Electricians and small building firms run tools from outlets whose condition nobody knows. They need an inline residual-current device that an electrician wires into a three-core extension cord. It must protect the user from leakage and from a missing or live earth in the outlet.

The device checks the supply before it lets itself be switched on. It must find a live earth even when no conductor in the cord can be trusted as a reference. One press by a gloved hand then connects live, neutral and earth. Earth connects first and parts last. After a fault or a power cut it stays off until pressed again. If foreign current flows in the earth conductor, live and neutral open but earth stays connected, so that the other circuit's fuse can clear. The user must see at a glance whether the device is ready, on, or stopped by leakage, by its own fault or by the supply.

It lies in rain and dust, is dragged by its cord and is dropped on concrete. It is sold without a cord, in the middle price range: cost matters, but after safety.

The maker is a mid-sized electrical accessories firm. It has moulding, press, machining and electronics shops, and suppliers for castings, rubber, wire goods, toolmaking and catalogue components.

| Subject | Target or limit |
|---|---|
| Load | 230 V, 50 Hz, 16 A continuous |
| AC leakage | hold at 15 mA; open within 300 ms at 30 mA and 40 ms at 150 mA |
| Smooth DC leakage | detected from 6 mA |
| Cord | 7 to 13 mm, cores 1.5 to 2.5 mm² |
| Pull on either cord | 100 N |
| Button | works at 2 to 10 N; bears a 200 N push; at least 1 mm below its surroundings |
| Protection | IP55 with cords fitted |
| Body | at most 270 × 80 × 70 mm |
| Length with cord entries | at most 500 mm |
| Mass without cord | at most 480 g; 340 g aimed at |
| Volume | 40,000 a year |

# The design

## Three contacts, but not one switch

Earth must close before live and neutral, and must stay closed when foreign current makes the other two open. A single three-pole relay cannot do that. A mechanical latch also needs a separate release for power cuts. I use two relays held only by coil current: one with linked live and neutral contacts, rated 35 A, and one for earth, rated 32 A. When the supply goes, their springs open them, and nothing closes them again without a press. Each has an auxiliary contact, so that the drivers can block a wrong order.

The coils draw 12/77 = 156 mA and 12/93 = 129 mA, together 285 mA. The 12 V, 3 W converter gives 250 mA, so the earth coil's current must be cut back while the main relay pulls in. A 680 µF capacitor holds earth last: with 93 ohm its time constant is 63 ms. Neither converter nor capacitor is in the model yet, and room for them has to be found on the board.

## Seeing leakage, and finding a live earth

Live and neutral pass through one ring, where equal currents cancel. At 30 mA of leakage, its 1,000 turns give 30 µA to the amplifier. An AC core cannot see smooth DC, so the same case holds a fluxgate core. A second, smaller ring watches the earth conductor.

To recognise a live earth I need a reference outside the cord. The user is one. A bare touch plate would need another sealed opening and would fail with gloves. I put a bronze foil inside the back, where the hand wraps round. It measures 56 by 46 mm behind 2.5 mm of polycarbonate, which gives about 27 pF to a bare hand that covers it, or some 2 µA at 230 V and 50 Hz. A glove lowers this. The foil rules out a metal housing, which would screen it and need insulating as well.

## A barrel round the tallest relay

A cord enters each end, so a pull runs straight through the device. Both cords at one end would also fit: two 27.5 mm gland flanges need 55 mm of the 80 allowed. But then the body hangs from a loop and every pull turns it.

The main relay is 40 mm tall. I set the board high, its underside 15.4 mm above the body's axis, and hang the power parts below. The relay's lower corners then reach a radius of 28.5 mm. A barrel of 32 mm radius with a 2.5 mm wall leaves 1 mm round them. Turned over, the board would have 40 mm of relay between itself and the lights. As it is, board and face are 6.5 mm apart, enough for the 5 mm switch and short light paths.

Each half length adds up from the middle: 74 mm to the terminal's outer face, 21.5 for the cores, 9 for the cord clamp, 5 free, 6 for the locknut and 4.5 of end wall. That makes 240 mm.

## Wiring without opening the electronics

One lid over the whole back would expose the electronics and disturb their seal at every wiring job. I give each end its own bay and cover, with a bulkhead between bay and board. The terminal screws face down through 6 mm holes in a deck.

Each cover has four screws, all 13 mm long. With two lengths, a short screw put into a long one's hole would hold nothing and could let rain in to the terminals. The clamp's 19 mm screws have no sealing ring, which tells them apart. The outer pair passes through the back shell into the front shell, whose bosses reach down to give it 8 mm of hold, 2.8 mm of it on the screw's tapered point, and helps to close the joint near the end wall. With the cover off, that end of the joint is held less firmly. The inner pair sits under the board's own corner screws, which leave no room for a boss from the front shell, so these screws hold in the back shell.

Bought M20 spiral glands seal the cord. The clamp takes the pull: it shuts to 5 mm and opens by 8, which covers 7 to 13 mm.

## A button with no gap

A separate button would need a sliding seal. Instead a thermoplastic elastomer membrane is moulded onto the light ring, in one piece with the two side rails. Its web is 0.8 mm thick. Two strips across the face join it to the rails and carry the melt to it.

The rails stand only about 0.9 mm above the button, and the face right round it lies 0.4 mm lower than the button. So the strips also feed an elastomer collar round the light ring, 1.6 mm above the face. It leaves an opening 23 mm wide for a gloved thumb.

Under it, a polyamide plunger works a 2.5 N tactile switch. After 0.2 mm of play and 0.7 mm of switch travel it clicks, at 0.9 mm. At 1.2 mm the plunger's two feet land on the board, 0.3 mm before the switch bottoms. Two pillars of the back shell stand 0.2 mm behind the board and pass a hard push to the hand. At 200 N the foot tips, 6 × 1.3 mm each, carry 13 MPa if the push is centred, and 26 MPa if one foot takes it all.

## Joints that stop before they crush

The shell and cover seals have hard stops. The 1.8 mm silicone cord between the shells lies in a 1.35 mm groove: 25% squeeze when the bosses meet. The 2 mm foam under each cover is held to 1.4 mm, or 30%. The gland washer has no stop: tightening should bring it from 0.75 to 0.6 mm, or 20%. Sealing rings sit under the shell and cover screw heads.

## Processes at 40,000 a year

This volume pays for injection moulds.

- **Shells and covers** are flame-retardant polycarbonate, with draft and cored bosses. Of these, only the front shell needs slides, for its gland holes. The back shell and covers pull straight, so their screw wells open along the pull.
- **Armour and cover bands** are second shots of elastomer. Each rail has its own gate.
- **Light ring and status guide** are polycarbonate from polished tools, with flanges for ultrasonic welding under the face.
- **Clamps** are moulded in glass-filled polyamide, the plunger in unfilled polyamide.
- **The circuit board** is four-layer FR4 with heavy outer copper.
- **The silicone seal** is pressed, and the foam frames are die-cut.
- **The electrode** is blanked and formed from phosphor bronze strip.
- **Conductors** are cut and bent 1.8 mm copper wire, which is 2.5 mm², in bought sleeves.

Relays, rings, terminals, fuse, varistor, switch, glands and screws are bought.

## Order of assembly

The ring and guide are welded into the front shell first, because the armour is then moulded over both shell and ring. Glands and locknuts follow, then the plunger, then the finished board on four screws. The electrode is heat-staked into the back shell, the seal laid in, and the shell closed straight on. The pillars would strike the main relay if it were turned end for end. Clamps and covers come last, and the electrician opens them again.

## Check against the brief

- **16 A at 230 V:** to be tested for temperature rise. The bought parts' ratings allow it: the terminals have 24 A, and the earth ring, the lowest, 20 A.
- **AC and DC leakage:** to be tested. Thresholds and times depend on firmware that is not yet written.
- **Switching order, staying off until pressed, and earth checks:** to be tested, for the same reason. How much of the foil's 2 µA a work glove leaves must be worked out first.
- **Cord and cores:** met, 7 to 13 mm and up to 2.5 mm².
- **100 N pull:** to be tested, above all with a 13 mm cord, when the clamp stands 8 mm off its bosses on the screws. These then reach only 6.5 mm into the bosses (19 − 4.5 − 8), so their hold and bending must be calculated before release.
- **Button force:** to be tested, also with a gloved thumb inside the collar; I estimate 5 N.
- **200 N push:** to be tested. I estimate 37 MPa in the plunger, and only 164 N as a lasting load. Unless the buyer confirms that the push is brief, the plunger must be thickened. The pillars are slender, and their tops are steadied only by contact with the board. If a buckling sum shows that this is too little, they need pegs that locate in the board.
- **Button 1 mm below its surroundings:** met. It lies 1.2 mm below its collar (1.6 − 0.4).
- **Status at a glance:** to be tested. The ring shows ready or on, and three lights tell leakage, a device fault and a supply fault apart. Seen from low down, the near side of the ring is hidden by the collar.
- **IP55, drops and dragging:** to be tested.
- **Body:** met, 240 × 69 × 62 mm of 270 × 80 × 70.
- **Overall length:** met, 449 mm of 500.
- **Mass:** missed. I estimate about 530 g. The relays alone weigh 89 g, and the housing must go round them. The 340 g in the specification is an aim, not this design's mass. The 50 g over the limit would have to come out of walls and armour, which the drops need: does the buyer accept 530 g instead?
- **Volume:** the processes suit it. Tooling and unit cost are not costed, so the middle price range isn't shown; that needs a costing before release.

Other weak spots remain. The relays' pin patterns and the sizes of relays, rings, terminals, fuse and varistor are assumed and must be checked against the parts ordered. A lasting 400 V from a lost neutral opens the contacts but destroys the unit. Its electronics are fed through a 3.15 A fuse that can break 500 V, and then through the thermal cut-out of a varistor, which opens when the varistor overheats. That they are shut off before anything burns or bursts has still to be proved at 400 V. This proof, room for the converter and capacitor, the clamp screws' calculation, the costing, and the buyer's answers on the push and the mass hold up the release. Surge and short-circuit behaviour need a type test.

design.py (build123d, millimetres) builds the pieces and their assembly, and ends with product, the parts list, where each made piece names the folder of its shop programs. Its other words: bodies: what moves as one, the first standing still; joins: how the copies of a body hold; joints: a tree, each at 0 in the pose drawn; flexible: thin and springy; stops: copies that meet at the end of a range; followers: pushed along until they touch; order: each copy with the way it comes from, and how far; show: about six seconds of the product at work; stands: false if it is held, hung or bolted down; set: formed after fitting; yearly: how many are made in a year; spec: the ratings, loads, sizes and flows of such a product.

FILE: design.py
"""Inline portable residual-current device, 230 V 16 A 30 mA, with switched earth. The input is at -x, the output at +x."""
from functools import cache
from math import atan2, cos, degrees, dist, radians, sin, sqrt, tan

from build123d import *


# Housing. Its pieces have their origin on the body's axis, in the plane of the seam.
R, HALF, FACE = 32, 120, 26  # radius, half length, height of the flat face
KNEE, SLOPE, KNEE_R, NOSE_R = 101, 30, 12, 20  # the face falls away to each end wall
WALL, END_WALL, RIM, LIP = 2.5, 4.5, 4.4, 1.3
DRAFT, PLAY = 0.5, 0.3
ROOF = FACE - WALL
GLAND_Z, GLAND_HOLE = -9, 20.2  # clearance hole for M20 x 1.5

# Soft armour and bands
ARMOUR_R, CROWN, ARMOUR_END, RAIL_EDGE_R = 34, 0.8, 119.5, 1
BAND_X, RELIEF_X, RELIEF_Z = 88, 80, 12  # between the bands the rails leave the shell's side bare
RAIL_BEVEL, RAIL_TOP, RAIL_KNEE, RAIL_NOSE = 40, 7.7, 100, -8.4  # the rail's edge, seen along its bevel

# Button and lights
BUTTON_X, BUTTON_RUN = 48, 17.5  # the ovals share their two centres
PAD_R, OPENING_R, MEMBRANE_R, RING_R = 6, 6.9, 8.3, 11
BUTTON_COLLAR = (RING_R + 0.5, RING_R + 2.5, 1.6)  # inner and outer radius, and height above the face
STRIP_W, STRIP_TOP, PAD_TOP = 7.4, FACE + 0.3, FACE + 0.4
LEDGE, FLEX = FACE - 1.2, 0.8  # seat of membrane and strips; the membrane's thin web
LENS_Z, WELD_LAND = ROOF - 1.5, 3  # the lights' flanges under the face
WELD_RIDGE, WELD_GROOVE = (0.7, 0.1, 0.5), (1, 0.9, 0.2)  # base, top and height of their energy director, and of the groove that it melts into
STROKE, BUTTON_GAP, SKIRT_Z, FOOT_Y = 1, 0.2, LENS_Z - 1.2, 6  # the plunger's feet land after the stroke
PLUNGER_T = 2
RING_LEDS = (15.3, 6)  # four pairs under the ring
STATUS_X, STATUS_PITCH, DOT_D, ARROW_W, ARROW_L = -29.5, 8, 5.2, 4.8, 4.2

# Back shell, bays and seals
BAY_X, WINDOW_X, WINDOW_DRAFT, DECK_X = 58.5, (64.5, 112.5), 3, 76
SEAT_R, BAY_R = 28.6, 26.7  # seat of the cover seal, inside of the bay
DECK_Z, DECK_T, FLANGE_T, COVER_T = -14.5, 2, 3, 2
BACK_END = HALF - LIP - PLAY
SEAL_X, SEAL_Y, SEAL_D = 116.3, R - RIM / 2, 1.8
GROOVE_W, GROOVE_H = 2.3, 1.35  # walled on both sides all round; it leaves the seal squeezed by a quarter
LAND_R = BAY_R - GROOVE_H  # the end walls' land for the main seal
GASKET_T, GASKET_W, GASKET_ANGLES = 2, 4, (62, 71)
GASKET_X = (BAY_X + 1, BACK_END - 0.7)

# Screws for plastics and their bosses
SCREW_D, PILOT_D, CLEAR_D, BOSS_D, WELL_D, RIB = 3.5, 2.9, 3.9, 7.2, 7.4, 1.4
BOSS_Z, SEAT_Z = -5, DECK_Z - DECK_T  # where the two shells' bosses meet, and the floor of the screw wells
LUG_Z = DECK_Z + DECK_T  # where the front shell's outer bosses meet the back shell's lugs
SEAL_RING_D, SEAL_RING_T = 7, 1
SHELL_SCREWS = [(sx * 51, sy * 22.5) for sx in (-1, 1) for sy in (-1, 1)]
INNER_SCREWS, OUTER_SCREWS = ([(x, y) for y in (-19, 19)] for x in (71, 104))
CLAMP_X, CLAMP_PITCH, CLAMP_W, CLAMP_T, CLAMP_H = 100, 19, 9, 4.5, 7.5
CORD_R, CORD_BITE = 6.5, 2.5  # the clamp shuts to 5 and opens by 8, for a cord of 7 to 13
RAMP_L, RAMP_ANGLE = 6, 30  # leads the cord onto its saddle

# Circuit board and what stands on it. A unit's pins are (x, y, diameter) from its centre.
BOARD_L, BOARD_W, BOARD_T, BOARD_TOP, NOTCH_R = 148, 46, 1.6, 17, 4.4
BOARD_Z = BOARD_TOP - BOARD_T
BOARD_SCREWS = [(x, y) for x in (-70, 70) for y in (-18, 18)]
BOARD_RIB_XS, BOARD_RIB_GRIP = (-17, 24), 2.5  # ribs back the board's edges; at the first, both shells hold them
BOARD_SCREW_D, BOARD_PILOT_D, BOARD_HOLE_D, BOARD_BOSS_D = 2.9, 2.4, 3.2, 6
PIN_PLAY, PIN_TAIL = 0.3, 1.2
TERMINAL_X, TERMINAL_PITCH, TERMINAL_HOLE, TERMINAL_SIZE = 69, 9.52, 6, (10, 28.6, 27.5)  # 3-pole terminal blocks of 3/8 inch pitch
TERMINAL_PINS, ENTRY_Z = [(0, k * TERMINAL_PITCH, 1.1) for k in (1, 0, -1)], -20  # L, N, PE; the cores enter level with the cord
# Both relays are kinds made for in-cable protective devices (Panasonic HE-S, Zettler AZEV). Their pin patterns are assumed
MAIN_RELAY, MAIN_RELAY_SIZE = (-37, 0), (36, 30, 40)
MAIN_RELAY_PINS = [(x, y, 2) for y in (8, -8) for x in (-13, 13)] + [(x, y, 0.8) for x in (-5, 5) for y in (-2.5, 2.5)]  # L, N, coil, mirror contact
EARTH_RELAY, EARTH_RELAY_SIZE = (3.5, -14.5), (35, 16, 28)
EARTH_RELAY_PINS = [(x, -5.5, 1.7) for x in (-13.8, 13.8)] + [(x, 6, 0.8) for x in (-11, 11, -3, 3)]  # PE, coil, monitor contact
SUM_RING, SUM_RING_SIZE = (-7.5, 6.5), (21, 12, 17)
EARTH_RING, EARTH_RING_SIZE = (29.5, -15), (14, 5, 9)
SUM_RING_PINS, EARTH_RING_PINS = ([(r * cos(radians(a)), r * sin(radians(a)), 0.7) for a in angles] for r, angles in ((9, range(-40, 41, 16)), (6, (-12, 12))))
VARISTOR, VARISTOR_SIZE, VARISTOR_PINS = (15, 19), (17, 7, 19), [(x, 0, 0.8) for x in (-5, 0, 5)]  # live, the feed behind its cut-out, neutral
FUSE, FUSE_SIZE, FUSE_PINS = (-45.8, 19), (20, 6), [(x, 0, 0.8) for x in (0, 27)]  # length and diameter; its place is that of its first lead
UNITS = [(VARISTOR, VARISTOR_PINS), (FUSE, FUSE_PINS), (MAIN_RELAY, MAIN_RELAY_PINS), (EARTH_RELAY, EARTH_RELAY_PINS), (SUM_RING, SUM_RING_PINS), (EARTH_RING, EARTH_RING_PINS),
         *(((x, 0), TERMINAL_PINS) for x in (-TERMINAL_X, TERMINAL_X))]
WIRE_D, WIRE_SLEEVE_D, WIRE_SLOT, WIRE_BEND, WIRE_PITCH = 1.8, 3, 3.1, 3, 7  # 2.5 mm2
WIRE_STARTS = [(SUM_RING[0], SUM_RING[1] + WIRE_PITCH / 2), (SUM_RING[0], SUM_RING[1] - WIRE_PITCH / 2), EARTH_RING]  # L, N, PE
WIRE_ENDS = [(58.5, y) for y in (13, 0, -13)]
PRIMARY_WIRE, EARTH_WIRE = ((dist(WIRE_STARTS[k], WIRE_ENDS[k]), ring[2] + WIRE_SLEEVE_D / 2)  # span and rise: each lies on its ring
                            for k, ring in ((0, SUM_RING_SIZE), (2, EARTH_RING_SIZE)))
LIGHT_Z = BOARD_TOP + 1.6  # the light guides end over the LEDs
SWITCH_W, SWITCH_BODY_H, SWITCH_H, SWITCH_KEY_D, SWITCH_TRAVEL = 6, 3.5, 5, 3.5, 1.3  # it makes contact at 0.7
FOIL_X, FOIL_L, FOIL_T, FOIL_ANGLE = 16.5, 56, 0.3, 45  # hand electrode
PEG_XS, PEG_D, PEG_HOLE, PEG_HEAD = (-20, 20), 2.5, 2.8, (4.4, 1)
TONGUE_W, TONGUE_BEND, TONGUE_ROOT, TONGUE_TIP, TONGUE_Y = 5, 1.1, 1.8, 3.5, 9.5  # its spring tongue, which meets the board at TONGUE_Y
TONGUE_HEADINGS = (FOIL_ANGLE, 150, 70, 195)  # root, leg, arm and tip, from +y toward +z
TONGUE_X = (TONGUE_W - FOIL_L) / 2

# Spiral gland M20 x 1.5, measured outward from the end wall
GLAND_D, GLAND_PITCH, GLAND_AF, GLAND_BORE, GLAND_THREAD = 20, 1.5, 24, 13.2, 12
WASHER_T, FLANGE_D, FLANGE_TOP, HEX_TOP, NECK_TOP = 0.6, 27.5, 2, 6.8, 22
CAP_Z, CAP_HEX_TOP, COLLAR_TOP, TIP_Z, TIP_TOP = 11.5, 27.5, 32, 94, 104.5
COLLAR_R, TIP_R, COIL_PITCH, COIL_W = 11.7, 9.3, 7.6, 3.7
CAP_R, CAP_TURNS = 13, (-12, 25)
LOCKNUT_AF, LOCKNUT_T = 26, 6
SLEEVE_D, SLEEVE_Z = 16.6, (12, 28)

UP = (Align.CENTER, Align.CENTER, Align.MIN)
DOWN = (Align.CENTER, Align.CENTER, Align.MAX)
ENDS = [Rot(0, 0, 180), Rot(0, 0, 0)]  # input, output


def lean(height):
    return height * tan(radians(DRAFT))


def both_ends(points):
    return [(s * x, s * y) for s in (-1, 1) for x, y in points]


def symmetric(*points):
    """An outline from its +x half; a third number rounds that corner."""
    points = [*points, *((-p[0], *p[1:]) for p in points[::-1])]
    with BuildSketch() as outline:
        Polygon(*(p[:2] for p in points), align=None)
        for x, y, radius in (p for p in points if len(p) == 3):
            fillet(outline.vertices().sort_by_distance((x, y, 0))[0], radius)
    return outline.sketch


def oval(radius):
    return SlotCenterToCenter(BUTTON_RUN, 2 * radius, mode=Mode.PRIVATE)


def posts(points, d, z0, z1, taper=-DRAFT):
    """Round posts or core pins, d across at z0, that widen (or narrow) toward z1."""
    with BuildPart() as post:
        with BuildSketch(Plane.XY.offset(z0)):
            with Locations(*points):
                Circle(d / 2)
        extrude(amount=abs(z1 - z0), dir=(0, 0, z1 - z0), taper=taper)
    return post.part


def barrel(radius, top, end, nose_r, draft=0):
    """The body's form: a cylinder with a flat face that slopes down to both ends."""
    knee = KNEE - (FACE - top) * tan(radians(SLOPE / 2))
    nose = top - (end - knee) * tan(radians(SLOPE))
    with BuildPart() as body:
        Cylinder(radius, 2 * HALF + 2, rotation=(0, 90, 0))
        with BuildSketch(Plane.XZ):
            add(symmetric((end + draft * lean(R + 1), -R - 1), (end - draft * lean(nose), nose, nose_r), (knee, top, KNEE_R - FACE + top)))
        extrude(amount=R + 1, both=True, mode=Mode.INTERSECT)
    return body.part


def trough(radius, x, half_width=R + 3):
    """A half cylinder under the seam, from -x to x, with draft on its ends and flanks."""
    with BuildPart() as body:
        with BuildSketch():
            Rectangle(2 * x, 2 * half_width)
        extrude(amount=-R - 3, taper=DRAFT)
        Cylinder(radius, 2 * x + 2, rotation=(0, 90, 0), mode=Mode.INTERSECT)
    return body.part


def screw_wells(points):
    """Room for a head and its sealing ring, and the clearance hole above."""
    return posts(points, WELL_D, SEAT_Z, -R - 3) + posts(points, CLEAR_D, SEAT_Z, BOSS_Z + 1)


def board_ribs(xs, length, z0, z1, taper=-DRAFT):
    with BuildPart() as ribs:
        with BuildSketch(Plane.XY.offset(z0)):
            with Locations(*((x, 0) for x in xs)):
                with GridLocations(0, BOARD_W - 2 * BOARD_RIB_GRIP + length, 1, 2):
                    Rectangle(RIB, length)
        extrude(amount=abs(z1 - z0), dir=(0, 0, z1 - z0), taper=taper)
    return ribs.part


def bay_windows():
    with BuildPart() as windows:
        with BuildSketch(Plane.XY.offset(DECK_Z)):
            with GridLocations(sum(WINDOW_X), 0, 2, 1):
                Rectangle(WINDOW_X[1] - WINDOW_X[0], 2 * R)
        extrude(amount=-R, taper=-WINDOW_DRAFT)
    return windows.part


def status_windows(grow=0.0):
    with BuildSketch() as windows:
        Circle(DOT_D / 2 + grow)
        with PolarLocations(STATUS_PITCH, 2):
            Triangle(a=ARROW_W + 3.5 * grow, b=(side := sqrt(ARROW_L**2 + ARROW_W**2 / 4) + 3.5 * grow), c=side, rotation=-90)
        fillet(windows.vertices().filter_by(lambda v: abs(v.X) > DOT_D), 0.3)
    return windows.sketch


def ring_flange():
    with BuildSketch() as flange:
        add(oval(RING_R + WELD_LAND))
    return flange.sketch


def guide_flange():
    with BuildSketch() as flange:
        RectangleRounded(2 * (STATUS_PITCH + ARROW_L * 2 / 3 + WELD_LAND), DOT_D + 2 * WELD_LAND, WELD_LAND)
    return flange.sketch


def weld_seam(flange, base, top, height):
    """Down the middle of a flange's land: the energy director of the ultrasonic weld, or its groove."""
    path = flange.wire().offset_2d(-WELD_LAND / 2).moved(Pos(0, 0, ROOF))
    with BuildPart() as seam:
        with BuildSketch(Plane(path @ 0, x_dir=Vector(0, 0, 1).cross(path % 0), z_dir=path % 0)):
            Polygon((-base / 2, 0), (base / 2, 0), (top / 2, height), (-top / 2, height), align=None)
        sweep(path=path)
    return seam.part


def seal_loop(width, top):
    """The main seal's way: along both rims, and under both end walls."""
    with BuildPart() as loop:
        with BuildSketch(Plane.XY.offset(-GROOVE_H)):
            RectangleRounded(2 * SEAL_X + width, 2 * SEAL_Y + width, 1.6 + width / 2)
            RectangleRounded(2 * SEAL_X - width, 2 * SEAL_Y - width, 1.6 - width / 2, mode=Mode.SUBTRACT)
        extrude(amount=GROOVE_H + top)
        for x in (-SEAL_X, SEAL_X):
            with BuildSketch(Plane.YZ.offset(x)):
                Circle(BAY_R)
                split(bisect_by=Plane.XZ)
            extrude(amount=width / 2, both=True)
        Cylinder(LAND_R - top, 2 * HALF, rotation=(0, 90, 0), mode=Mode.SUBTRACT)
    return loop.part


@cache
def make_front_shell():
    clamp_screws = [(CLAMP_X, y) for y in (-CLAMP_PITCH / 2, CLAMP_PITCH / 2)]
    saddle_z, nut_x, nut_side = BOSS_Z + CORD_BITE, HALF - END_WALL - LOCKNUT_T, LOCKNUT_AF * tan(radians(30))
    with BuildPart() as room:
        add(barrel(R - WALL, ROOF, HALF - END_WALL, NOSE_R - 6, draft=1))
        with BuildSketch(Plane.YZ):
            add(symmetric((R - RIM + lean(R), -R), (R - RIM - lean(R), R)))
        extrude(amount=HALF, both=True, mode=Mode.INTERSECT)
    with BuildPart() as underside:  # each end wall keeps a land for the seal, and a lip outside it
        with BuildSketch():
            Rectangle(2 * (HALF - LIP), 2 * R + 2)
        extrude(amount=-R - 1, taper=-DRAFT)
        Cylinder(LAND_R, 2 * HALF, rotation=(0, 90, 0), mode=Mode.SUBTRACT)
    with BuildPart() as entry:  # behind the output gland
        with BuildSketch(Plane((CLAMP_X, 0, BOSS_Z + 1))):  # the ramp
            Rectangle(RAMP_L, RIB, align=(Align.MIN, Align.CENTER))
        extrude(amount=FACE - BOSS_Z, taper=-DRAFT)
        with BuildSketch(Plane.XZ):
            with Locations((CLAMP_X + RIB, saddle_z)):
                Rectangle(4 * RAMP_L, 2 * RAMP_L, rotation=RAMP_ANGLE, align=(Align.CENTER, Align.MAX))
        extrude(amount=RIB, both=True, mode=Mode.SUBTRACT)
        add(posts(clamp_screws, BOSS_D, BOSS_Z, FACE))
        with BuildSketch(Plane((CLAMP_X, 0, BOSS_Z))):  # the cord's saddle
            Rectangle(RIB, CLAMP_PITCH)
        extrude(amount=FACE - BOSS_Z, taper=-DRAFT)
        with Locations((CLAMP_X, 0, saddle_z - CORD_R)):
            Cylinder(CORD_R, 2 * RAMP_L, rotation=(0, 90, 0), mode=Mode.SUBTRACT)
        with BuildSketch(Plane((CLAMP_X, 0, GLAND_Z + 0.8 * nut_side))):  # these brace the saddle, and the locknut drops in as far as them
            with GridLocations(0, 14, 1, 2):
                Rectangle(HALF - CLAMP_X, RIB, align=(Align.MIN, Align.CENTER))
        extrude(amount=FACE, taper=-DRAFT)
        with BuildSketch(Plane((nut_x, 0, GLAND_Z - nut_side / 2))):  # two cheeks hold the locknut by its flats
            with GridLocations(0, LOCKNUT_AF + 2 * PLAY + WALL, 1, 2):
                Rectangle(HALF - nut_x, WALL, align=(Align.MIN, Align.CENTER))
        extrude(amount=FACE - GLAND_Z + nut_side / 2, taper=-DRAFT)
    with BuildPart() as inside:  # bosses and ribs
        add([end * entry.part for end in ENDS])
        add([posts(SHELL_SCREWS, BOSS_D, BOSS_Z, FACE), posts(both_ends(OUTER_SCREWS), BOSS_D, LUG_Z, FACE)])
        add([posts(BOARD_SCREWS, BOARD_BOSS_D, BOARD_TOP, FACE), board_ribs(BOARD_RIB_XS, 5, BOARD_TOP, FACE)])
        with BuildSketch(Plane.XY.offset(1)):
            with GridLocations(BOARD_L + 2.6, 0, 2, 1):  # bulkheads shut the board off from the bays
                Rectangle(RIB, 2 * R)
            with Locations(*((x, y / abs(y) * (abs(y) + 6)) for x, y in SHELL_SCREWS + both_ends(OUTER_SCREWS))):
                Rectangle(RIB, 9)
        extrude(amount=FACE, taper=-DRAFT)
        add(barrel(R - 1, FACE - 1, HALF - 2, NOSE_R - 2), mode=Mode.INTERSECT)
    with BuildPart() as shell:
        add(barrel(R, FACE, HALF, NOSE_R))
        add([room.part, underside.part], mode=Mode.SUBTRACT)
        add(inside.part)
        for points, d, z0, z1 in ((SHELL_SCREWS, PILOT_D, BOSS_Z, 19), (both_ends(OUTER_SCREWS), PILOT_D, LUG_Z, 20.5),
                                  (both_ends(clamp_screws), PILOT_D, BOSS_Z, 22), (BOARD_SCREWS, BOARD_PILOT_D, BOARD_TOP, 24)):
            add(posts(points, d, z0, z1, taper=DRAFT), mode=Mode.SUBTRACT)
        with Locations((0, 0, GLAND_Z)):
            for x in (-HALF, HALF):
                with Locations((x, 0)):
                    Cylinder(GLAND_HOLE / 2, 2 * END_WALL + 2, rotation=(0, 90, 0), mode=Mode.SUBTRACT)
        with BuildSketch(Plane((BUTTON_X, 0, LEDGE))):  # seat of the strips
            Rectangle(STRIP_W, 2 * R)
        extrude(amount=WALL, mode=Mode.SUBTRACT)
        with BuildSketch(Plane((BUTTON_X, 0, FACE))):
            add(oval(RING_R))
        with BuildSketch(Plane((STATUS_X, 0, FACE))):
            add(status_windows(0.1))
        extrude(amount=-WALL - 1, mode=Mode.SUBTRACT)
        for x, flange in ((BUTTON_X, ring_flange()), (STATUS_X, guide_flange())):
            add(Pos(x, 0) * weld_seam(flange, *WELD_GROOVE), mode=Mode.SUBTRACT)
    return shell.part


@cache
def make_armour():
    """Both rails, and the button's membrane and collar on the two strips that feed them."""
    bevel = Plane((0, 0, 0), x_dir=(1, 0, 0), z_dir=(0, -cos(radians(RAIL_BEVEL)), -sin(radians(RAIL_BEVEL))))
    with BuildPart() as armour:
        with BuildSketch():
            with BuildLine():
                ThreePointArc((-HALF, ARMOUR_R), (0, ARMOUR_R + CROWN), (HALF, ARMOUR_R))
                Polyline((HALF, ARMOUR_R), (HALF, R), (-HALF, R), (-HALF, ARMOUR_R))
            make_face()
        revolve(axis=Axis.X, revolution_arc=70)
        with BuildSketch(bevel):
            add(symmetric((ARMOUR_END, -R), (ARMOUR_END, RAIL_NOSE, NOSE_R), (RAIL_KNEE, RAIL_TOP, KNEE_R)))
        extrude(amount=-2 * R, mode=Mode.INTERSECT)
        with BuildSketch(Plane.XZ):
            add(symmetric((BAND_X, -1), (BAND_X, 1), (RELIEF_X, RELIEF_Z, 10)))
        extrude(amount=-2 * R, mode=Mode.SUBTRACT)
        fillet([e for e in armour.faces().sort_by(SortBy.AREA)[-1].edges() if e.center().Z > 0.1], RAIL_EDGE_R)
        mirror(about=Plane.XZ)
        with BuildSketch(Plane((BUTTON_X, 0, LEDGE))):
            add(oval(MEMBRANE_R))
            Rectangle(STRIP_W, 42)
        extrude(amount=STRIP_TOP - LEDGE)
        with BuildSketch(Plane((BUTTON_X, 0, LEDGE + FLEX))):
            add(oval(OPENING_R))
        extrude(amount=WALL, mode=Mode.SUBTRACT)
        with BuildSketch(Plane((BUTTON_X, 0, LEDGE + FLEX))):
            add(oval(PAD_R))
        extrude(amount=PAD_TOP - LEDGE - FLEX)
        fillet(armour.faces().filter_by(Plane.XY).sort_by(Axis.Z)[-1].edges(), 0.5)
        with BuildSketch(Plane((BUTTON_X, 0, FACE))):  # the collar that the button lies below
            add(oval(BUTTON_COLLAR[1]))
            add(oval(BUTTON_COLLAR[0]), mode=Mode.SUBTRACT)
        extrude(amount=BUTTON_COLLAR[2])
        fillet(armour.faces().filter_by(Plane.XY).sort_by(Axis.Z)[-1].edges(), 0.5)
    return armour.part


def make_light_ring():
    """Diffusing ring round the button. Its flange is welded under the face; the membrane is then moulded onto its inner ledge."""
    with BuildPart() as ring:
        with BuildSketch(Plane.XY.offset(LENS_Z)):  # flange
            add(ring_flange())
        extrude(amount=ROOF - LENS_Z)
        add(weld_seam(ring_flange(), *WELD_RIDGE))
        with BuildSketch(Plane.XY.offset(ROOF)):
            add(oval(RING_R - 0.1))
        extrude(amount=WALL)
        with BuildSketch(Plane.XY.offset(LEDGE)):
            add(oval(MEMBRANE_R))
            Rectangle(STRIP_W, 2 * R)
        extrude(amount=WALL, mode=Mode.SUBTRACT)
        with BuildSketch(Plane.XY.offset(LEDGE)):
            add(oval(OPENING_R))
        extrude(amount=LENS_Z - LEDGE, taper=-DRAFT, mode=Mode.SUBTRACT)
    return ring.part


def make_light_guide():
    with BuildPart() as guide:
        with BuildSketch(Plane.XY.offset(LENS_Z)):  # flange
            add(guide_flange())
        extrude(amount=ROOF - LENS_Z)
        add(weld_seam(guide_flange(), *WELD_RIDGE))
        with BuildSketch(Plane.XY.offset(ROOF)):
            add(status_windows())
        extrude(amount=WALL)
        add(posts([(k * STATUS_PITCH, 0) for k in (-1, 0, 1)], 3, LENS_Z, LIGHT_Z, taper=2 * DRAFT))
    return guide.part

def make_plunger():
    """Pressed at one end, it rocks on the other end's lug. Its two feet land on the board before the switch bottoms."""
    top, radius = LEDGE - BUTTON_GAP - 0.4, OPENING_R - PLAY
    with BuildPart() as plunger:
        with BuildSketch(Plane.XY.offset(SKIRT_Z)):
            add(oval(radius))
        extrude(amount=top - SKIRT_Z, taper=4 * DRAFT)
        chamfer(plunger.faces().sort_by(Axis.Z)[-1].edges(), 0.6)
        with BuildSketch(Plane.XY.offset(SKIRT_Z)):
            RectangleRounded(BUTTON_RUN + 2 * OPENING_R + 3, 5, 1)
        extrude(amount=LENS_Z - BUTTON_GAP - SKIRT_Z)
        with BuildSketch(Plane.XY.offset(SKIRT_Z)):
            add(oval(radius - RIB))
        extrude(amount=top - SKIRT_Z - PLUNGER_T, taper=DRAFT, mode=Mode.SUBTRACT)
        for y in (RIB / 2 - radius, radius - RIB / 2):
            with BuildSketch(Plane((0, y, SKIRT_Z))):
                Rectangle(BUTTON_RUN, RIB)
            with BuildSketch(Plane((0, y, BOARD_TOP + STROKE))):
                Rectangle(SWITCH_W, RIB - 0.1)
            loft()
        with BuildSketch(Plane.XY.offset(top)):  # only this ridge meets the membrane, along its soft middle
            add(oval(1.5))
        extrude(amount=LEDGE - BUTTON_GAP - top, taper=10)
        add(posts([(0, 0)], 3, BOARD_TOP + SWITCH_H, top - 1))
    return plunger.part

@cache
def make_back_shell(staked=True):
    pegs, foil_r = [(FOIL_X + x, 0) for x in PEG_XS], R - WALL - FOIL_T
    with BuildPart() as bay:  # the output bay's terminal deck and screw lugs
        with BuildSketch(Plane.XY.offset(DECK_Z + DECK_T)):
            with Locations((WINDOW_X[0] - WALL, 0)):
                Rectangle(DECK_X - WINDOW_X[0] + WALL, 2 * R, align=(Align.MIN, Align.CENTER))
            for x, y in OUTER_SCREWS:
                with Locations((x, y / abs(y) * (abs(y) + 4))):
                    SlotCenterToCenter(8, BOSS_D + 1, rotation=90)
        extrude(amount=-R, taper=-DRAFT)
        with BuildSketch(Plane((TERMINAL_X, 0, DECK_Z + DECK_T))):  # a pocket steadies the terminal block's head
            Rectangle(TERMINAL_SIZE[0] + 3.4, TERMINAL_SIZE[1] + 4)
            Rectangle(TERMINAL_SIZE[0] + 1, TERMINAL_SIZE[1] + 1, mode=Mode.SUBTRACT)
        extrude(amount=WALL)
        add(posts(INNER_SCREWS, BOSS_D, 0, DECK_Z))
        add(trough(SEAT_R - 1, HALF), mode=Mode.INTERSECT)
    with BuildPart() as rib_tips:  # they reach up to the board, clear of the front shell's wall
        add(board_ribs(BOARD_RIB_XS[:1], 5, 0, BOARD_Z - 0.2, DRAFT))
        Cylinder(R - WALL - 2 * PLAY, 2 * HALF, rotation=(0, 90, 0), mode=Mode.INTERSECT)
    with BuildPart() as wells:
        add(posts(SHELL_SCREWS, WELL_D + 3.4, DECK_Z, -R))
        add(posts(SHELL_SCREWS, BOSS_D, BOSS_Z, DECK_Z))
        with BuildSketch(Plane.XY.offset(BOSS_Z - 1)):
            with Locations(*((x, y / abs(y) * (abs(y) + 6)) for x, y in SHELL_SCREWS)):
                Rectangle(RIB, 7)
        extrude(amount=DECK_Z - BOSS_Z + 1, taper=-DRAFT)
        add(board_ribs(BOARD_RIB_XS[:1], 9, 0, -R))
        add(trough(R - 1, HALF), mode=Mode.INTERSECT)
        add(rib_tips.part)
        # Two pillars back the board under the plunger's feet. Turned end for end they strike the main relay, and the shell will not close.
        with BuildSketch(Plane((BUTTON_X, 0, BOARD_Z - 0.2))):
            with GridLocations(0, 2 * FOOT_Y, 1, 2):
                Rectangle(5, 1.2)
                Rectangle(1.2, 5)
        extrude(amount=-BOARD_Z - R + 2.2, taper=-DRAFT)
    with BuildPart() as heads:  # the pegs are heat-staked over the electrode
        add(posts(pegs, PEG_HEAD[0], PEG_HEAD[1] - foil_r, 1 - R, taper=0))
        Cylinder(foil_r, 2 * HALF, rotation=(0, 90, 0), mode=Mode.INTERSECT)
    with BuildPart() as shell:
        add(trough(R, BACK_END))
        with BuildSketch(Plane.XY.offset(-FLANGE_T)):  # the covers lie in a step under the rim
            with GridLocations(BAY_X + HALF, 0, 2, 1):
                Rectangle(HALF - BAY_X, 2 * R + 2)
        extrude(amount=-R, taper=-DRAFT, mode=Mode.SUBTRACT)
        add(trough(SEAT_R, BACK_END))
        add([trough(R - WALL, BAY_X - WALL, R - RIM), trough(BAY_R, WINDOW_X[1] + 1), trough(LAND_R + 0.15, HALF)], mode=Mode.SUBTRACT)
        add([wells.part, *(end * bay.part for end in ENDS)])
        add([bay_windows(), seal_loop(GROOVE_W, 1)], mode=Mode.SUBTRACT)
        add([screw_wells(SHELL_SCREWS), posts(both_ends(OUTER_SCREWS), CLEAR_D, DECK_Z, LUG_Z + 1)], mode=Mode.SUBTRACT)
        add(posts(both_ends(INNER_SCREWS), PILOT_D, DECK_Z, -DECK_T, taper=DRAFT), mode=Mode.SUBTRACT)
        with Locations((0, 0, DECK_Z)):
            with GridLocations(2 * TERMINAL_X, TERMINAL_PITCH, 2, 3):
                Cylinder(TERMINAL_HOLE / 2, DECK_T, align=UP, mode=Mode.SUBTRACT)
        add(posts(pegs, PEG_D, PEG_HEAD[1] * (0.5 if staked else (PEG_HEAD[0] / PEG_D) ** 2) - foil_r, 1 - R))
        if staked:
            add(heads.part)
    return shell.part


def make_main_seal():  # a round cord, mitred where it turns down under the end walls
    with BuildPart() as seal:
        add(seal_loop(SEAL_D, SEAL_D - GROOVE_H))
        flanks = [face for face in seal.faces() if abs(face.normal_at().Z) < 0.01]
        fillet([edge for face in flanks for edge in face.edges() if abs((edge % 0.5).Z) < 0.99], 0.47 * SEAL_D)
    return seal.part


@cache
def make_cover():
    screws = INNER_SCREWS + OUTER_SCREWS
    with BuildPart() as cover:
        with BuildSketch(Plane.XY.offset(-FLANGE_T - PLAY)):
            with Locations(((BAY_X + PLAY + BACK_END) / 2, 0)):
                Rectangle(BACK_END - BAY_X - PLAY, 2 * R + 2)
        extrude(amount=-R, taper=DRAFT)
        Cylinder(R - COVER_T, 2 * HALF, rotation=(0, 90, 0), mode=Mode.SUBTRACT)
        add(posts(screws, WELL_D + 3.4, DECK_Z, -R))
        Cylinder(R, 2 * HALF, rotation=(0, 90, 0), mode=Mode.INTERSECT)
        add(screw_wells(screws), mode=Mode.SUBTRACT)
    return cover.part


def make_band():
    with BuildPart() as band:
        with BuildSketch() as section:
            with Locations((BAND_X, -R)):
                Rectangle(ARMOUR_END - BAND_X, ARMOUR_R - R, align=(Align.MIN, Align.MAX))
            fillet(section.vertices().group_by(Axis.Y)[0], 0.6)
        revolve(axis=Axis.X, revolution_arc=180)
        split(bisect_by=Plane.XY.offset(-PLAY), keep=Keep.BOTTOM)
        add(posts(OUTER_SCREWS, WELL_D + 1, SEAT_Z, -R - 3), mode=Mode.SUBTRACT)
    return band.part


def make_cover_seal():  # closed-cell foam frame
    radius = R - COVER_T
    with BuildPart() as seal:
        for inset, angle, mode in ((0, GASKET_ANGLES[1], Mode.ADD), (GASKET_W, GASKET_ANGLES[0], Mode.SUBTRACT)):
            with BuildSketch(Plane.XY.rotated((-90 - angle, 0, 0))):
                with Locations((GASKET_X[0] + inset, radius + inset)):
                    Rectangle(GASKET_X[1] - GASKET_X[0] - 2 * inset, GASKET_T + 2 * inset, align=(Align.MIN, Align.MAX))
            revolve(axis=Axis.X, revolution_arc=2 * angle, mode=mode)
    return seal.part


def make_clamp():
    with BuildPart() as clamp:
        with BuildSketch():
            SlotCenterToCenter(CLAMP_PITCH, CLAMP_W, rotation=90)
        extrude(amount=-CLAMP_H, taper=2 * DRAFT)
        with BuildSketch(Plane.YZ):
            with Locations((CLAMP_PITCH / 2 - 3.5, -CLAMP_T)):
                Polygon((0, 0), (-4, -4), (CLAMP_W, -4), (CLAMP_W, 0), align=None)
            mirror(about=Plane.YZ)
        extrude(amount=CLAMP_W, both=True, mode=Mode.SUBTRACT)
        with Locations((0, 0, CORD_R - CORD_BITE)):
            Cylinder(CORD_R, 2 * CLAMP_W, rotation=(0, 90, 0), mode=Mode.SUBTRACT)
        with GridLocations(0, CLAMP_PITCH, 1, 2):
            Hole(CLEAR_D / 2)
    return clamp.part


def board_outline():
    with BuildSketch() as outline:
        RectangleRounded(BOARD_L, BOARD_W, 2)
        with Locations(*((x, y / abs(y) * (abs(y) + 5)) for x, y in SHELL_SCREWS)):
            SlotCenterToCenter(10, 2 * NOTCH_R, rotation=90, mode=Mode.SUBTRACT)
    return outline.sketch


def make_board():
    with BuildPart() as board:
        extrude(board_outline(), BOARD_T)
        with BuildSketch():
            with Locations(*BOARD_SCREWS):
                Circle(BOARD_HOLE_D / 2)
            with Locations(*WIRE_STARTS):
                Circle((WIRE_D + PIN_PLAY) / 2)
            with Locations(*WIRE_ENDS):
                SlotOverall(WIRE_SLOT, WIRE_D + PIN_PLAY)
            for (x, y), pins in UNITS:
                for dx, dy, d in pins:
                    with Locations((x + dx, y + dy)):
                        Circle((d + PIN_PLAY) / 2)
        extrude(amount=BOARD_T, mode=Mode.SUBTRACT)
    return board.part


def make_conductor(span, rise, d=WIRE_D, bore=0, end=BOARD_T + PIN_TAIL):
    with BuildPart() as wire:
        with BuildLine(Plane.XZ):
            FilletPolyline((0, end), (0, -rise), (span, -rise), (span, end), radius=WIRE_BEND)
        with BuildSketch(Plane.XY.offset(end)):
            Circle(d / 2)
            if bore:
                Circle(bore / 2, mode=Mode.SUBTRACT)
        sweep()
    return wire.part


def make_wire_sleeve(span, rise):  # its ends stand on the board and set the conductor's height
    return make_conductor(span, rise, WIRE_SLEEVE_D, WIRE_D + 0.1, 0)


def tongue_corners():
    """Centre line of the electrode's spring tongue, in y and z: off the plate, in under the earth conductor, and up on its inner side,
    so that it passes the conductor as the back shell closes, and keeps away from the shell screw."""
    out, leg, arm, tip = (Vector(cos(radians(a)), sin(radians(a))) for a in TONGUE_HEADINGS)
    root = Vector(out.Y, -out.X) * (R - WALL - FOIL_T / 2)
    foot = root + out * TONGUE_ROOT
    crest_centre = Vector(TONGUE_Y, BOARD_Z - FOIL_T / 2 - TONGUE_BEND)
    peak = crest_centre + (arm - tip).normalized() * TONGUE_BEND / cos(radians(arm.get_angle(tip) / 2))
    return root, foot, Axis(foot, leg).intersect(Axis(peak, arm)), peak, peak + tip * TONGUE_TIP


def make_electrode():
    with BuildPart() as electrode:
        with BuildSketch(Plane.YZ):
            with BuildLine():
                CenterArc((0, 0), R - WALL - FOIL_T / 2, -90 - FOIL_ANGLE, 2 * FOIL_ANGLE)
            trace(line_width=FOIL_T)
        extrude(amount=FOIL_L / 2, both=True)
        add(posts([(x, 0) for x in PEG_XS], PEG_HOLE, -R, 0, taper=0), mode=Mode.SUBTRACT)
        with BuildSketch(Plane.YZ.offset(TONGUE_X)):
            with BuildLine():
                FilletPolyline(*tongue_corners(), radius=TONGUE_BEND)
            trace(line_width=FOIL_T)
        extrude(amount=TONGUE_W / 2, both=True)
    return electrode.part


def solder_pins(pins):
    return [Pos(x, y) * Cylinder(d / 2, BOARD_T + PIN_TAIL, align=UP, mode=Mode.PRIVATE) for x, y, d in pins]


def make_ring(size, pins):  # wound cores in their case
    outer, bore, height = size
    with BuildPart() as ring:
        Cylinder(outer / 2, height, align=DOWN)
        Hole(bore / 2)
        fillet(ring.faces().sort_by(Axis.Z)[0].edges(), 1)
        add(solder_pins(pins))
    return ring.part


def make_relay(size, pins):  # the varistor's case has the same form
    with BuildPart() as relay:
        Box(*size, align=DOWN)
        fillet(relay.edges().filter_by(lambda edge: edge.center().Z < -1), 0.8)
        add(solder_pins(pins))
    return relay.part


def make_fuse():  # a cartridge that hangs on its bent leads
    length, d = FUSE_SIZE
    span, _, lead_d = FUSE_PINS[1]
    rise = d / 2 + 0.5
    with BuildPart() as fuse:
        add(make_conductor(span, rise, lead_d))
        with Locations((span / 2, 0, -rise)):
            Cylinder(d / 2, length, rotation=(0, 90, 0))
    return fuse.part


def make_terminal_block():
    depth, _, height = TERMINAL_SIZE
    with BuildPart() as block:
        Box(*TERMINAL_SIZE, align=DOWN)
        with GridLocations(0, TERMINAL_PITCH, 1, 3):
            with Locations((1, 0, ENTRY_Z)):
                Box(depth, 4, 4.5, mode=Mode.SUBTRACT)
            with Locations((0, 0, -height)):
                Cylinder(2.7, 2, align=UP, mode=Mode.SUBTRACT)
                Box(0.8, 5, 3, align=UP, mode=Mode.SUBTRACT)
        add(solder_pins(TERMINAL_PINS))
    return block.part


def make_switch_body():  # tactile switch 6 x 6 x 5, surface mount
    with BuildPart() as body:
        Box(SWITCH_W, SWITCH_W, SWITCH_BODY_H, align=UP)
        with GridLocations(7.5, 4.5, 2, 2):
            Box(1.5, 0.7, 0.3, align=UP)
        with Locations((0, 0, SWITCH_BODY_H)):
            Hole(SWITCH_KEY_D / 2 + 0.1, 0.8 + SWITCH_TRAVEL)
    return body.part


def make_switch_key():
    with BuildPart() as key:
        with Locations((0, 0, SWITCH_H)):
            Cylinder(SWITCH_KEY_D / 2, SWITCH_H - SWITCH_BODY_H + 0.8, align=DOWN)
    return key.part


def make_gland_body():
    r, grooves = GLAND_D / 2, [HEX_TOP + 0.2 + k * GLAND_PITCH for k in range(3)]
    with BuildPart() as body:
        with BuildSketch(Plane.XZ):
            Polygon((GLAND_BORE / 2, WASHER_T - GLAND_THREAD), (r, WASHER_T - GLAND_THREAD), (r, WASHER_T), (FLANGE_D / 2, WASHER_T), (FLANGE_D / 2, FLANGE_TOP), (r, FLANGE_TOP),
                    *(p for z in grooves for p in ((r, z), (r - 0.8, z + 0.6), (r, z + 1.2))),
                    (r, NECK_TOP), (SLEEVE_D / 2, NECK_TOP), (SLEEVE_D / 2, SLEEVE_Z[0]), (GLAND_BORE / 2, SLEEVE_Z[0]), align=None)
        revolve(axis=Axis.Z)
        with BuildSketch(Plane.XY.offset(FLANGE_TOP)):
            RegularPolygon(GLAND_AF / 2, 6, major_radius=False)
            Circle(FLANGE_D / 2 - 0.2, mode=Mode.INTERSECT)
            Circle(r, mode=Mode.SUBTRACT)
        extrude(amount=HEX_TOP - FLANGE_TOP)
        with Locations((0, 0, (FLANGE_TOP + HEX_TOP) / 2)):  # a pocket in each flat
            with PolarLocations(GLAND_AF / 2, 6, start_angle=30):
                Box(2.4, 9, 2.6, mode=Mode.SUBTRACT)
    return body.part


def make_gland_sleeve():
    with BuildPart() as sleeve:
        with BuildSketch(Plane.XZ):
            Polygon((GLAND_BORE / 2, SLEEVE_Z[0]), (SLEEVE_D / 2, SLEEVE_Z[0]), (SLEEVE_D / 2, SLEEVE_Z[1] - 2), (GLAND_BORE / 2, SLEEVE_Z[1]), align=None)
        revolve(axis=Axis.Z)
    return sleeve.part


def make_gland_washer():
    with BuildPart() as washer:
        Cylinder(FLANGE_D / 2 - 0.5, WASHER_T + 0.15)
        Hole(GLAND_D / 2)
    return washer.part


def make_bend_guard():
    """The gland's cap nut, tapered right-hand coil and end ring in one."""
    start, length = COLLAR_TOP - COIL_W / 2 - 0.2, TIP_Z - COLLAR_TOP + COIL_W + 0.4
    with BuildPart() as guard:
        with BuildSketch(Plane.XZ) as section:
            Polygon((0, CAP_Z), (GLAND_AF / 2, CAP_Z), (CAP_R, CAP_Z + 0.7), (CAP_R, CAP_HEX_TOP - 2), (COLLAR_R, CAP_HEX_TOP), (COLLAR_R, COLLAR_TOP), (0, COLLAR_TOP), align=None)
            fillet(section.vertices().sort_by_distance((COLLAR_R, COLLAR_TOP, 0))[0], 1)
        revolve(axis=Axis.Z)
        with BuildSketch():
            RegularPolygon(GLAND_AF / 2, 6, major_radius=False)
        extrude(amount=COLLAR_TOP, mode=Mode.INTERSECT)
        with Locations((0, 0, TIP_Z)):
            Cylinder(TIP_R, TIP_TOP - TIP_Z, align=UP)
        fillet(guard.faces().sort_by(Axis.Z)[-1].edges(), 1)
        with BuildLine():
            Helix(COIL_PITCH, length, COLLAR_R - 0.2, (0, 0, start), cone_angle=-degrees(atan2(COLLAR_R - TIP_R, length)))
        with BuildSketch(Plane.XZ):
            with Locations((COLLAR_R - 0.2, start)):
                RectangleRounded(7, COIL_W, 1.1, align=(Align.MAX, Align.CENTER))
        sweep(is_frenet=True)
        with BuildSketch(Plane.XZ):  # thread, the cone that closes the sleeve, and the cord's bore
            Polygon((0, 0), (GLAND_D / 2, 0), (GLAND_D / 2, SLEEVE_Z[1] - 4), (GLAND_BORE / 2, SLEEVE_Z[1]), (GLAND_BORE / 2, TIP_TOP), (0, TIP_TOP), align=None)
        revolve(axis=Axis.Z, mode=Mode.SUBTRACT)
    return guard.part


def make_locknut():
    with BuildPart() as nut:
        with BuildSketch():
            RegularPolygon(LOCKNUT_AF / 2, 6, major_radius=False)
            Circle(GLAND_D / 2, mode=Mode.SUBTRACT)
        extrude(amount=-LOCKNUT_T)
    return nut.part


def make_screw(d, length):  # pan head with a cross recess
    head, height = 0.945 * d, 0.83 * d
    with BuildPart() as screw:
        with BuildSketch(Plane.XZ):
            Polygon((0, -length), (0.1 * d, -length), (d / 2, 0.8 * d - length), (d / 2, 0), (head, 0), (head, 0.58 * height), (0.66 * head, height), (0, height), align=None)
        revolve(axis=Axis.Z)
        with BuildSketch(Plane.XY.offset(height)):
            Rectangle(d, 0.2 * d)
            Rectangle(0.2 * d, d)
        extrude(amount=-0.6 * height, mode=Mode.SUBTRACT)
    return screw.part


def make_screw_ring():  # tight on the thread, so that it stays with its screw
    with BuildPart() as ring:
        Cylinder(SEAL_RING_D / 2, SEAL_RING_T, align=UP)
        Hole(SCREW_D / 2)
    return ring.part


if __name__ == "__main__":
    body = Pos(0, 0, ARMOUR_R)
    board = body * Pos(0, 0, BOARD_Z)
    button = body * Pos(BUTTON_X, 0, 0)
    ends = [body * end for end in ENDS]
    glands = [end * Pos(HALF, 0, GLAND_Z) * Rot(0, 90, 0) for end in ends]
    from_below = lambda points, z: [body * Pos(x, y, z) * Rot(180, 0, 0) for x, y in points]
    cover_screws = both_ends(INNER_SCREWS + OUTER_SCREWS)
    wires = [board * Pos(*a) * Rot(0, 0, degrees(atan2(b[1] - a[1], b[0] - a[0]))) for a, b in zip(WIRE_STARTS, WIRE_ENDS)]
    cover, band, cover_seal, clamp, terminal_block = make_cover(), make_band(), make_cover_seal(), make_clamp(), make_terminal_block()
    gland_body, sleeve, washer, guard, locknut, screw_ring = make_gland_body(), make_gland_sleeve(), make_gland_washer(), make_bend_guard(), make_locknut(), make_screw_ring()

    assembly = Compound(children=[
        body * make_front_shell(),  # Front shell-1
        body * make_armour(),  # Armour-1
        button * make_light_ring(),  # Light ring-1
        body * Pos(STATUS_X, 0, 0) * make_light_guide(),  # Light guide-1
        button * make_plunger(),  # Plunger-1
        body * make_back_shell(),  # Back shell-1
        body * make_main_seal(),  # Main seal-1
        body * Pos(FOIL_X, 0, 0) * Rot(0, 0, 180) * make_electrode(),  # Hand electrode-1
        *[end * cover for end in ends],  # Bay cover
        *[end * band for end in ends],  # Cover band
        *[end * cover_seal for end in ends],  # Cover seal
        *[end * Pos(CLAMP_X, 0, BOSS_Z) * clamp for end in ends],  # Cable clamp
        board * make_board(),  # Circuit board-1
        board * Pos(*SUM_RING) * make_ring(SUM_RING_SIZE, SUM_RING_PINS),  # Summation transformer-1
        board * Pos(*EARTH_RING) * make_ring(EARTH_RING_SIZE, EARTH_RING_PINS),  # Earth current transformer-1
        board * Pos(*MAIN_RELAY) * make_relay(MAIN_RELAY_SIZE, MAIN_RELAY_PINS),  # Main relay-1
        board * Pos(*EARTH_RELAY) * make_relay(EARTH_RELAY_SIZE, EARTH_RELAY_PINS),  # Earth relay-1
        board * Pos(*VARISTOR) * make_relay(VARISTOR_SIZE, VARISTOR_PINS),  # Varistor-1
        board * Pos(*FUSE) * make_fuse(),  # Fuse-1
        *[end * Pos(TERMINAL_X, 0, BOARD_Z) * terminal_block for end in ends],  # Terminal block
        *[place * make_conductor(*PRIMARY_WIRE) for place in wires[:2]],  # Primary conductor
        *[place * make_wire_sleeve(*PRIMARY_WIRE) for place in wires[:2]],  # Primary conductor sleeve
        wires[2] * make_conductor(*EARTH_WIRE),  # Earth conductor-1
        wires[2] * make_wire_sleeve(*EARTH_WIRE),  # Earth conductor sleeve-1
        button * Pos(0, 0, BOARD_TOP) * make_switch_body(),  # Tactile switch body-1
        button * Pos(0, 0, BOARD_TOP) * make_switch_key(),  # Tactile switch button-1
        *[place * gland_body for place in glands],  # Gland body
        *[place * sleeve for place in glands],  # Gland sleeve
        *[place * Pos(0, 0, WASHER_T / 2) * washer for place in glands],  # Gland washer
        *[place * Rot(0, 0, turn) * guard for place, turn in zip(glands, CAP_TURNS)],  # Bend guard
        *[place * Pos(0, 0, -END_WALL - lean(LOCKNUT_AF * tan(radians(30)) + GLAND_Z)) * locknut for place in glands],  # Gland locknut
        *[place * make_screw(SCREW_D, 25) for place in from_below(SHELL_SCREWS, SEAT_Z - SEAL_RING_T)],  # Shell screw
        *[place * make_screw(SCREW_D, 13) for place in from_below(cover_screws, SEAT_Z - SEAL_RING_T)],  # Cover screw
        *[place * make_screw(SCREW_D, 19) for place in from_below(both_ends([(CLAMP_X, s * CLAMP_PITCH / 2) for s in (-1, 1)]), BOSS_Z - CLAMP_T)],  # Clamp screw
        *[place * make_screw(BOARD_SCREW_D, 8) for place in from_below(BOARD_SCREWS, BOARD_Z)],  # Board screw
        *[place * screw_ring for place in from_below(SHELL_SCREWS + cover_screws, SEAT_Z)],  # Screw seal ring
    ])

GREY, BLACK, SMOKE = "#e4e4e8 plastic", "#2c2c2c plastic", "#55555a translucent plastic"
GLAND = "spiral cable gland M20 x 1.5, thread 12 long, cable 7 to 13 mm, nylon, IP68"
SWITCH = "long-travel tactile switch 6 x 6 x 5, surface mount, 2.5 N, makes at 0.7 of 1.3 mm"
WIRE_SLEEVE = "insulating sleeve, silicone on glass braid, 2 x 0.5, 4 kV, cut to length"

POWER_PARTS = ["Main relay-1", "Earth relay-1", "Summation transformer-1", "Earth current transformer-1", "Terminal block-1", "Terminal block-2", "Varistor-1", "Fuse-1"]


def copies(name, *numbers):
    return [f"{name}-{n}" for n in numbers]


def thread(male, z0, z1):
    return {"male": male, "d": GLAND_D, "pitch": GLAND_PITCH, "from": [0, 0, z0], "to": [0, 0, z1]}


def put(names, travel=40, way=(0, 0, -1)):
    return {"put": names, "from": list(way), "travel": travel}


def gland_steps(n, out):
    return [
        {"put": [f"Gland locknut-{n}"], "path": [[-out * 1, 0, 0], [0, 0, -50]]},
        {"group": f"gland {n}", "steps": [{"put": [f"Gland body-{n}"]}, put([f"Gland washer-{n}"], 15, (-out, 0, 0)),
                                          put([f"Gland sleeve-{n}"], 20, (out, 0, 0)), put([f"Bend guard-{n}"], 25, (out, 0, 0))]},
        put([f"@gland {n}"], 20, (out, 0, 0)),
    ]


def wire_steps(wire, n):
    return [
        {"group": f"{wire} {n}", "steps": [{"put": [f"{wire}-{n}"]}, {"put": [f"{wire} sleeve-{n}"], "along": f"{wire}-{n}"}]},
        put([f"@{wire} {n}"], 25),
    ]


def cover_steps(n):
    return [
        {"group": f"cover {n}", "steps": [{"put": [f"Bay cover-{n}"]},
                                          put([f"Cover band-{n}"]),  # shot over the cover in its mould
                                          put([f"Cover seal-{n}"], 40, (0, 0, 1))]},
        put([f"@cover {n}"]),
    ]


product = {
    "name": "Inline portable residual-current device",
    "yearly": 40000,
    "pieces": {
        "Front shell": {"folder": "front_shell", "material": "PC V0", "finish": GREY},
        "Armour": {"folder": "armour", "material": "TPE", "finish": BLACK},
        "Light ring": {"folder": "light_ring", "material": "PC", "finish": SMOKE},
        "Light guide": {"folder": "light_guide", "material": "PC", "finish": SMOKE},
        "Plunger": {"folder": "plunger", "material": "PA6 V0", "finish": "white plastic"},
        "Back shell": {"folder": "back_shell", "material": "PC V0", "finish": GREY, "set": True},
        "Main seal": {"folder": "main_seal", "material": "silicone", "finish": "grey rubber"},
        "Hand electrode": {"folder": "hand_electrode", "material": "phosphor bronze", "finish": "tin", "flexible": True},
        "Bay cover": {"folder": "bay_cover", "material": "PC V0", "finish": GREY},
        "Cover band": {"folder": "cover_band", "material": "TPE", "finish": BLACK},
        "Cover seal": {"folder": "cover_seal", "material": "foam", "finish": "black rubber"},
        "Cable clamp": {"folder": "cable_clamp", "material": "PA6-GF30 V0", "finish": "white plastic"},
        "Circuit board": {"folder": "circuit_board", "material": "FR4"},
        "Primary conductor": {"folder": "primary_conductor", "material": "copper", "finish": "tin"},
        "Earth conductor": {"folder": "earth_conductor", "material": "copper", "finish": "tin"},
        "Primary conductor sleeve": {"bought": WIRE_SLEEVE, "material": "silicone", "finish": "black rubber", "grams": 0.6},
        "Earth conductor sleeve": {"bought": WIRE_SLEEVE, "material": "silicone", "finish": "green rubber", "grams": 0.3},
        "Main relay": {"bought": "power relay, 2 linked NO poles 35 A 277 V with mirror contact, contact gap 3.2 mm, short-circuit proof to IEC 62955, coil 12 V 77 ohm, 36 x 30 x 40",
                       "material": "PBT-GF30 V0", "finish": "black plastic", "grams": 64},
        "Earth relay": {"bought": "power relay, 1 NO pole 32 A 277 V with monitor contact, short-circuit proof to IEC 62752, coil 12 V 93 ohm, 35 x 16 x 28",
                        "material": "PBT-GF30 V0", "finish": "black plastic", "grams": 25},
        "Terminal block": {"bought": "screw terminal block for boards, high type, 3 poles, pitch 9.52, 2.5 mm2, 24 A 630 V", "material": "PA6 V0", "finish": "green plastic", "grams": 12},
        "Summation transformer": {"bought": "residual-current transformer, AC core of 1000 turns with 30 test turns, fluxgate core of 200 turns, cased, 21 x 12 x 17",
                                  "material": "PBT-GF30 V0", "finish": "blue plastic", "grams": 12},
        "Earth current transformer": {"bought": "current transformer 20 A, 1000 turns, cased, 14 x 5 x 9", "material": "PBT-GF30 V0", "finish": "blue plastic", "grams": 4},
        "Varistor": {"bought": "varistor 275 V AC, 14 mm disc, with thermal cut-out and a third lead behind it, cased, 17 x 7 x 19", "material": "PBT-GF30 V0", "finish": "blue plastic", "grams": 3},
        "Fuse": {"bought": "cartridge fuse 5 x 20 with leads and insulating cover, time-lag 3.15 A, 500 V AC", "material": "PBT-GF30 V0", "finish": "white plastic", "grams": 1.5},
        "Tactile switch body": {"bought": SWITCH, "material": "pa6", "finish": "black plastic", "grams": 0.25},
        "Tactile switch button": {"bought": SWITCH, "material": "pom", "finish": "grey plastic", "grams": 0.03},
        "Gland body": {"bought": GLAND, "material": "pa6", "finish": "black plastic", "grams": 6.5, "threads": [thread(True, 0, WASHER_T - GLAND_THREAD), thread(True, HEX_TOP, NECK_TOP)]},
        "Gland sleeve": {"bought": GLAND, "material": "rubber EPDM", "finish": "black rubber", "grams": 1.5},
        "Bend guard": {"bought": GLAND, "material": "pa6", "finish": "black plastic", "grams": 13, "threads": [thread(False, CAP_Z, SLEEVE_Z[1] - 4)]},
        "Gland washer": {"bought": "flat sealing washer for cable gland M20, EPDM", "material": "rubber EPDM", "finish": "black rubber", "grams": 0.2},
        "Gland locknut": {"bought": "cable gland locknut M20 x 1.5, nylon", "material": "pa6", "finish": "black plastic", "grams": 2, "threads": [thread(False, 0, -LOCKNUT_T)]},
        "Shell screw": {"bought": "TAPPING 3.5x25", "material": "stainless steel 304", "finish": "stainless steel"},
        "Cover screw": {"bought": "TAPPING 3.5x13", "material": "stainless steel 304", "finish": "stainless steel"},
        "Clamp screw": {"bought": "TAPPING 3.5x19", "material": "stainless steel 304", "finish": "stainless steel"},
        "Board screw": {"bought": "TAPPING 2.9x8"},
        "Screw seal ring": {"bought": "captive flat sealing washer for a 3.5 screw, 7 x 1, polyamide", "material": "pa6", "finish": "white plastic", "grams": 0.03},
    },
    "bodies": {"housing": ["Front shell-1"], "plunger": ["Plunger-1"], "key": ["Tactile switch button-1"]},
    "joins": [
        *(["Armour-1", under, "overmould"] for under in ("Front shell-1", "Light ring-1")),
        *([light, "Front shell-1", "weld"] for light in ("Light ring-1", "Light guide-1")),
        ["Back shell-1", "Hand electrode-1", "stake"],
        *([f"Cover band-{n}", f"Bay cover-{n}", "overmould"] for n in (1, 2)),
        *([f"Cover seal-{n}", f"Bay cover-{n}", "glue"] for n in (1, 2)),
        *([part, "Circuit board-1", "solder"] for part in (*POWER_PARTS, "Tactile switch body-1", "Earth conductor-1", *copies("Primary conductor", 1, 2))),
    ],
    "joints": [
        {"name": "stroke", "type": "slide", "on": "housing", "moves": "plunger", "at": [BUTTON_X, 0, ARMOUR_R + ROOF], "axis": [0, 0, -1], "range": [-BUTTON_GAP, STROKE]},
        {"name": "click", "type": "slide", "on": "housing", "moves": "key", "at": [BUTTON_X, 0, ARMOUR_R + BOARD_TOP + SWITCH_H], "axis": [0, 0, -1], "range": [0, SWITCH_TRAVEL]},
    ],
    "followers": [{"joint": "click", "between": ["Tactile switch button-1", "Plunger-1"], "toward": -1}],
    "stops": [{"joint": "stroke", "at": STROKE, "between": ["Plunger-1", "Circuit board-1"]},
              {"joint": "stroke", "at": -BUTTON_GAP, "between": ["Plunger-1", "Light ring-1"]}],
    "order": [
        {"put": ["Front shell-1"]},
        put(["Light ring-1", "Light guide-1"], 60),
        put(["Armour-1"], 40, (0, 0, 1)),  # shot over shell and ring in its mould
        *gland_steps(1, -1), *gland_steps(2, 1),
        put(["Plunger-1"], 60),
        {"group": "electronics", "steps": [
            {"put": ["Circuit board-1"]},
            put(["Tactile switch body-1", "Tactile switch button-1"], 10, (0, 0, 1)),
            put(POWER_PARTS, 10),
            *wire_steps("Primary conductor", 1), *wire_steps("Primary conductor", 2), *wire_steps("Earth conductor", 1)]},
        put(["@electronics"], 70),
        put(copies("Board screw", 1, 2, 3, 4), 50),
        {"group": "back", "steps": [{"put": ["Back shell-1"]}, put(["Hand electrode-1"], 50, (0, 0, 1)), put(["Main seal-1"], 40, (0, 0, 1))]},
        put(["@back"], 50),
        put(copies("Screw seal ring", 1, 2, 3, 4), 20),
        put(copies("Shell screw", 1, 2, 3, 4)),
        put(copies("Cable clamp", 1, 2)),
        put(copies("Clamp screw", 1, 2, 3, 4)),
        *cover_steps(1), *cover_steps(2),
        put(copies("Screw seal ring", *range(5, 13)), 20),
        put(copies("Cover screw", *range(1, 9))),
    ],
    "show": [{"light": True, "seconds": 1}, {"move": {"stroke": STROKE}, "seconds": 1}, {"move": {"stroke": 0}, "seconds": 1},
             {"light": True, "seconds": 2}, {"light": False, "seconds": 1}],
    "stands": False,  # it is held in the hand, or hangs in its cord
    "spec": {"volts": 230, "watts": 3680,  # the load that it passes; about 6 W stay in the housing
             "ip": 55,  # with a cord in both glands
             "size": [450, 68, 62], "grams": 340, "use": "held, outdoor",
             "loads": [*({"on": f"Cable clamp-{n}", "newtons": 100, "way": [out, 0, 0]} for n, out in ((1, -1), (2, 1))),  # a pull on the cord
                       {"on": "Plunger-1", "newtons": 200, "way": [0, 0, -1]}]},  # a hard push on the button
}
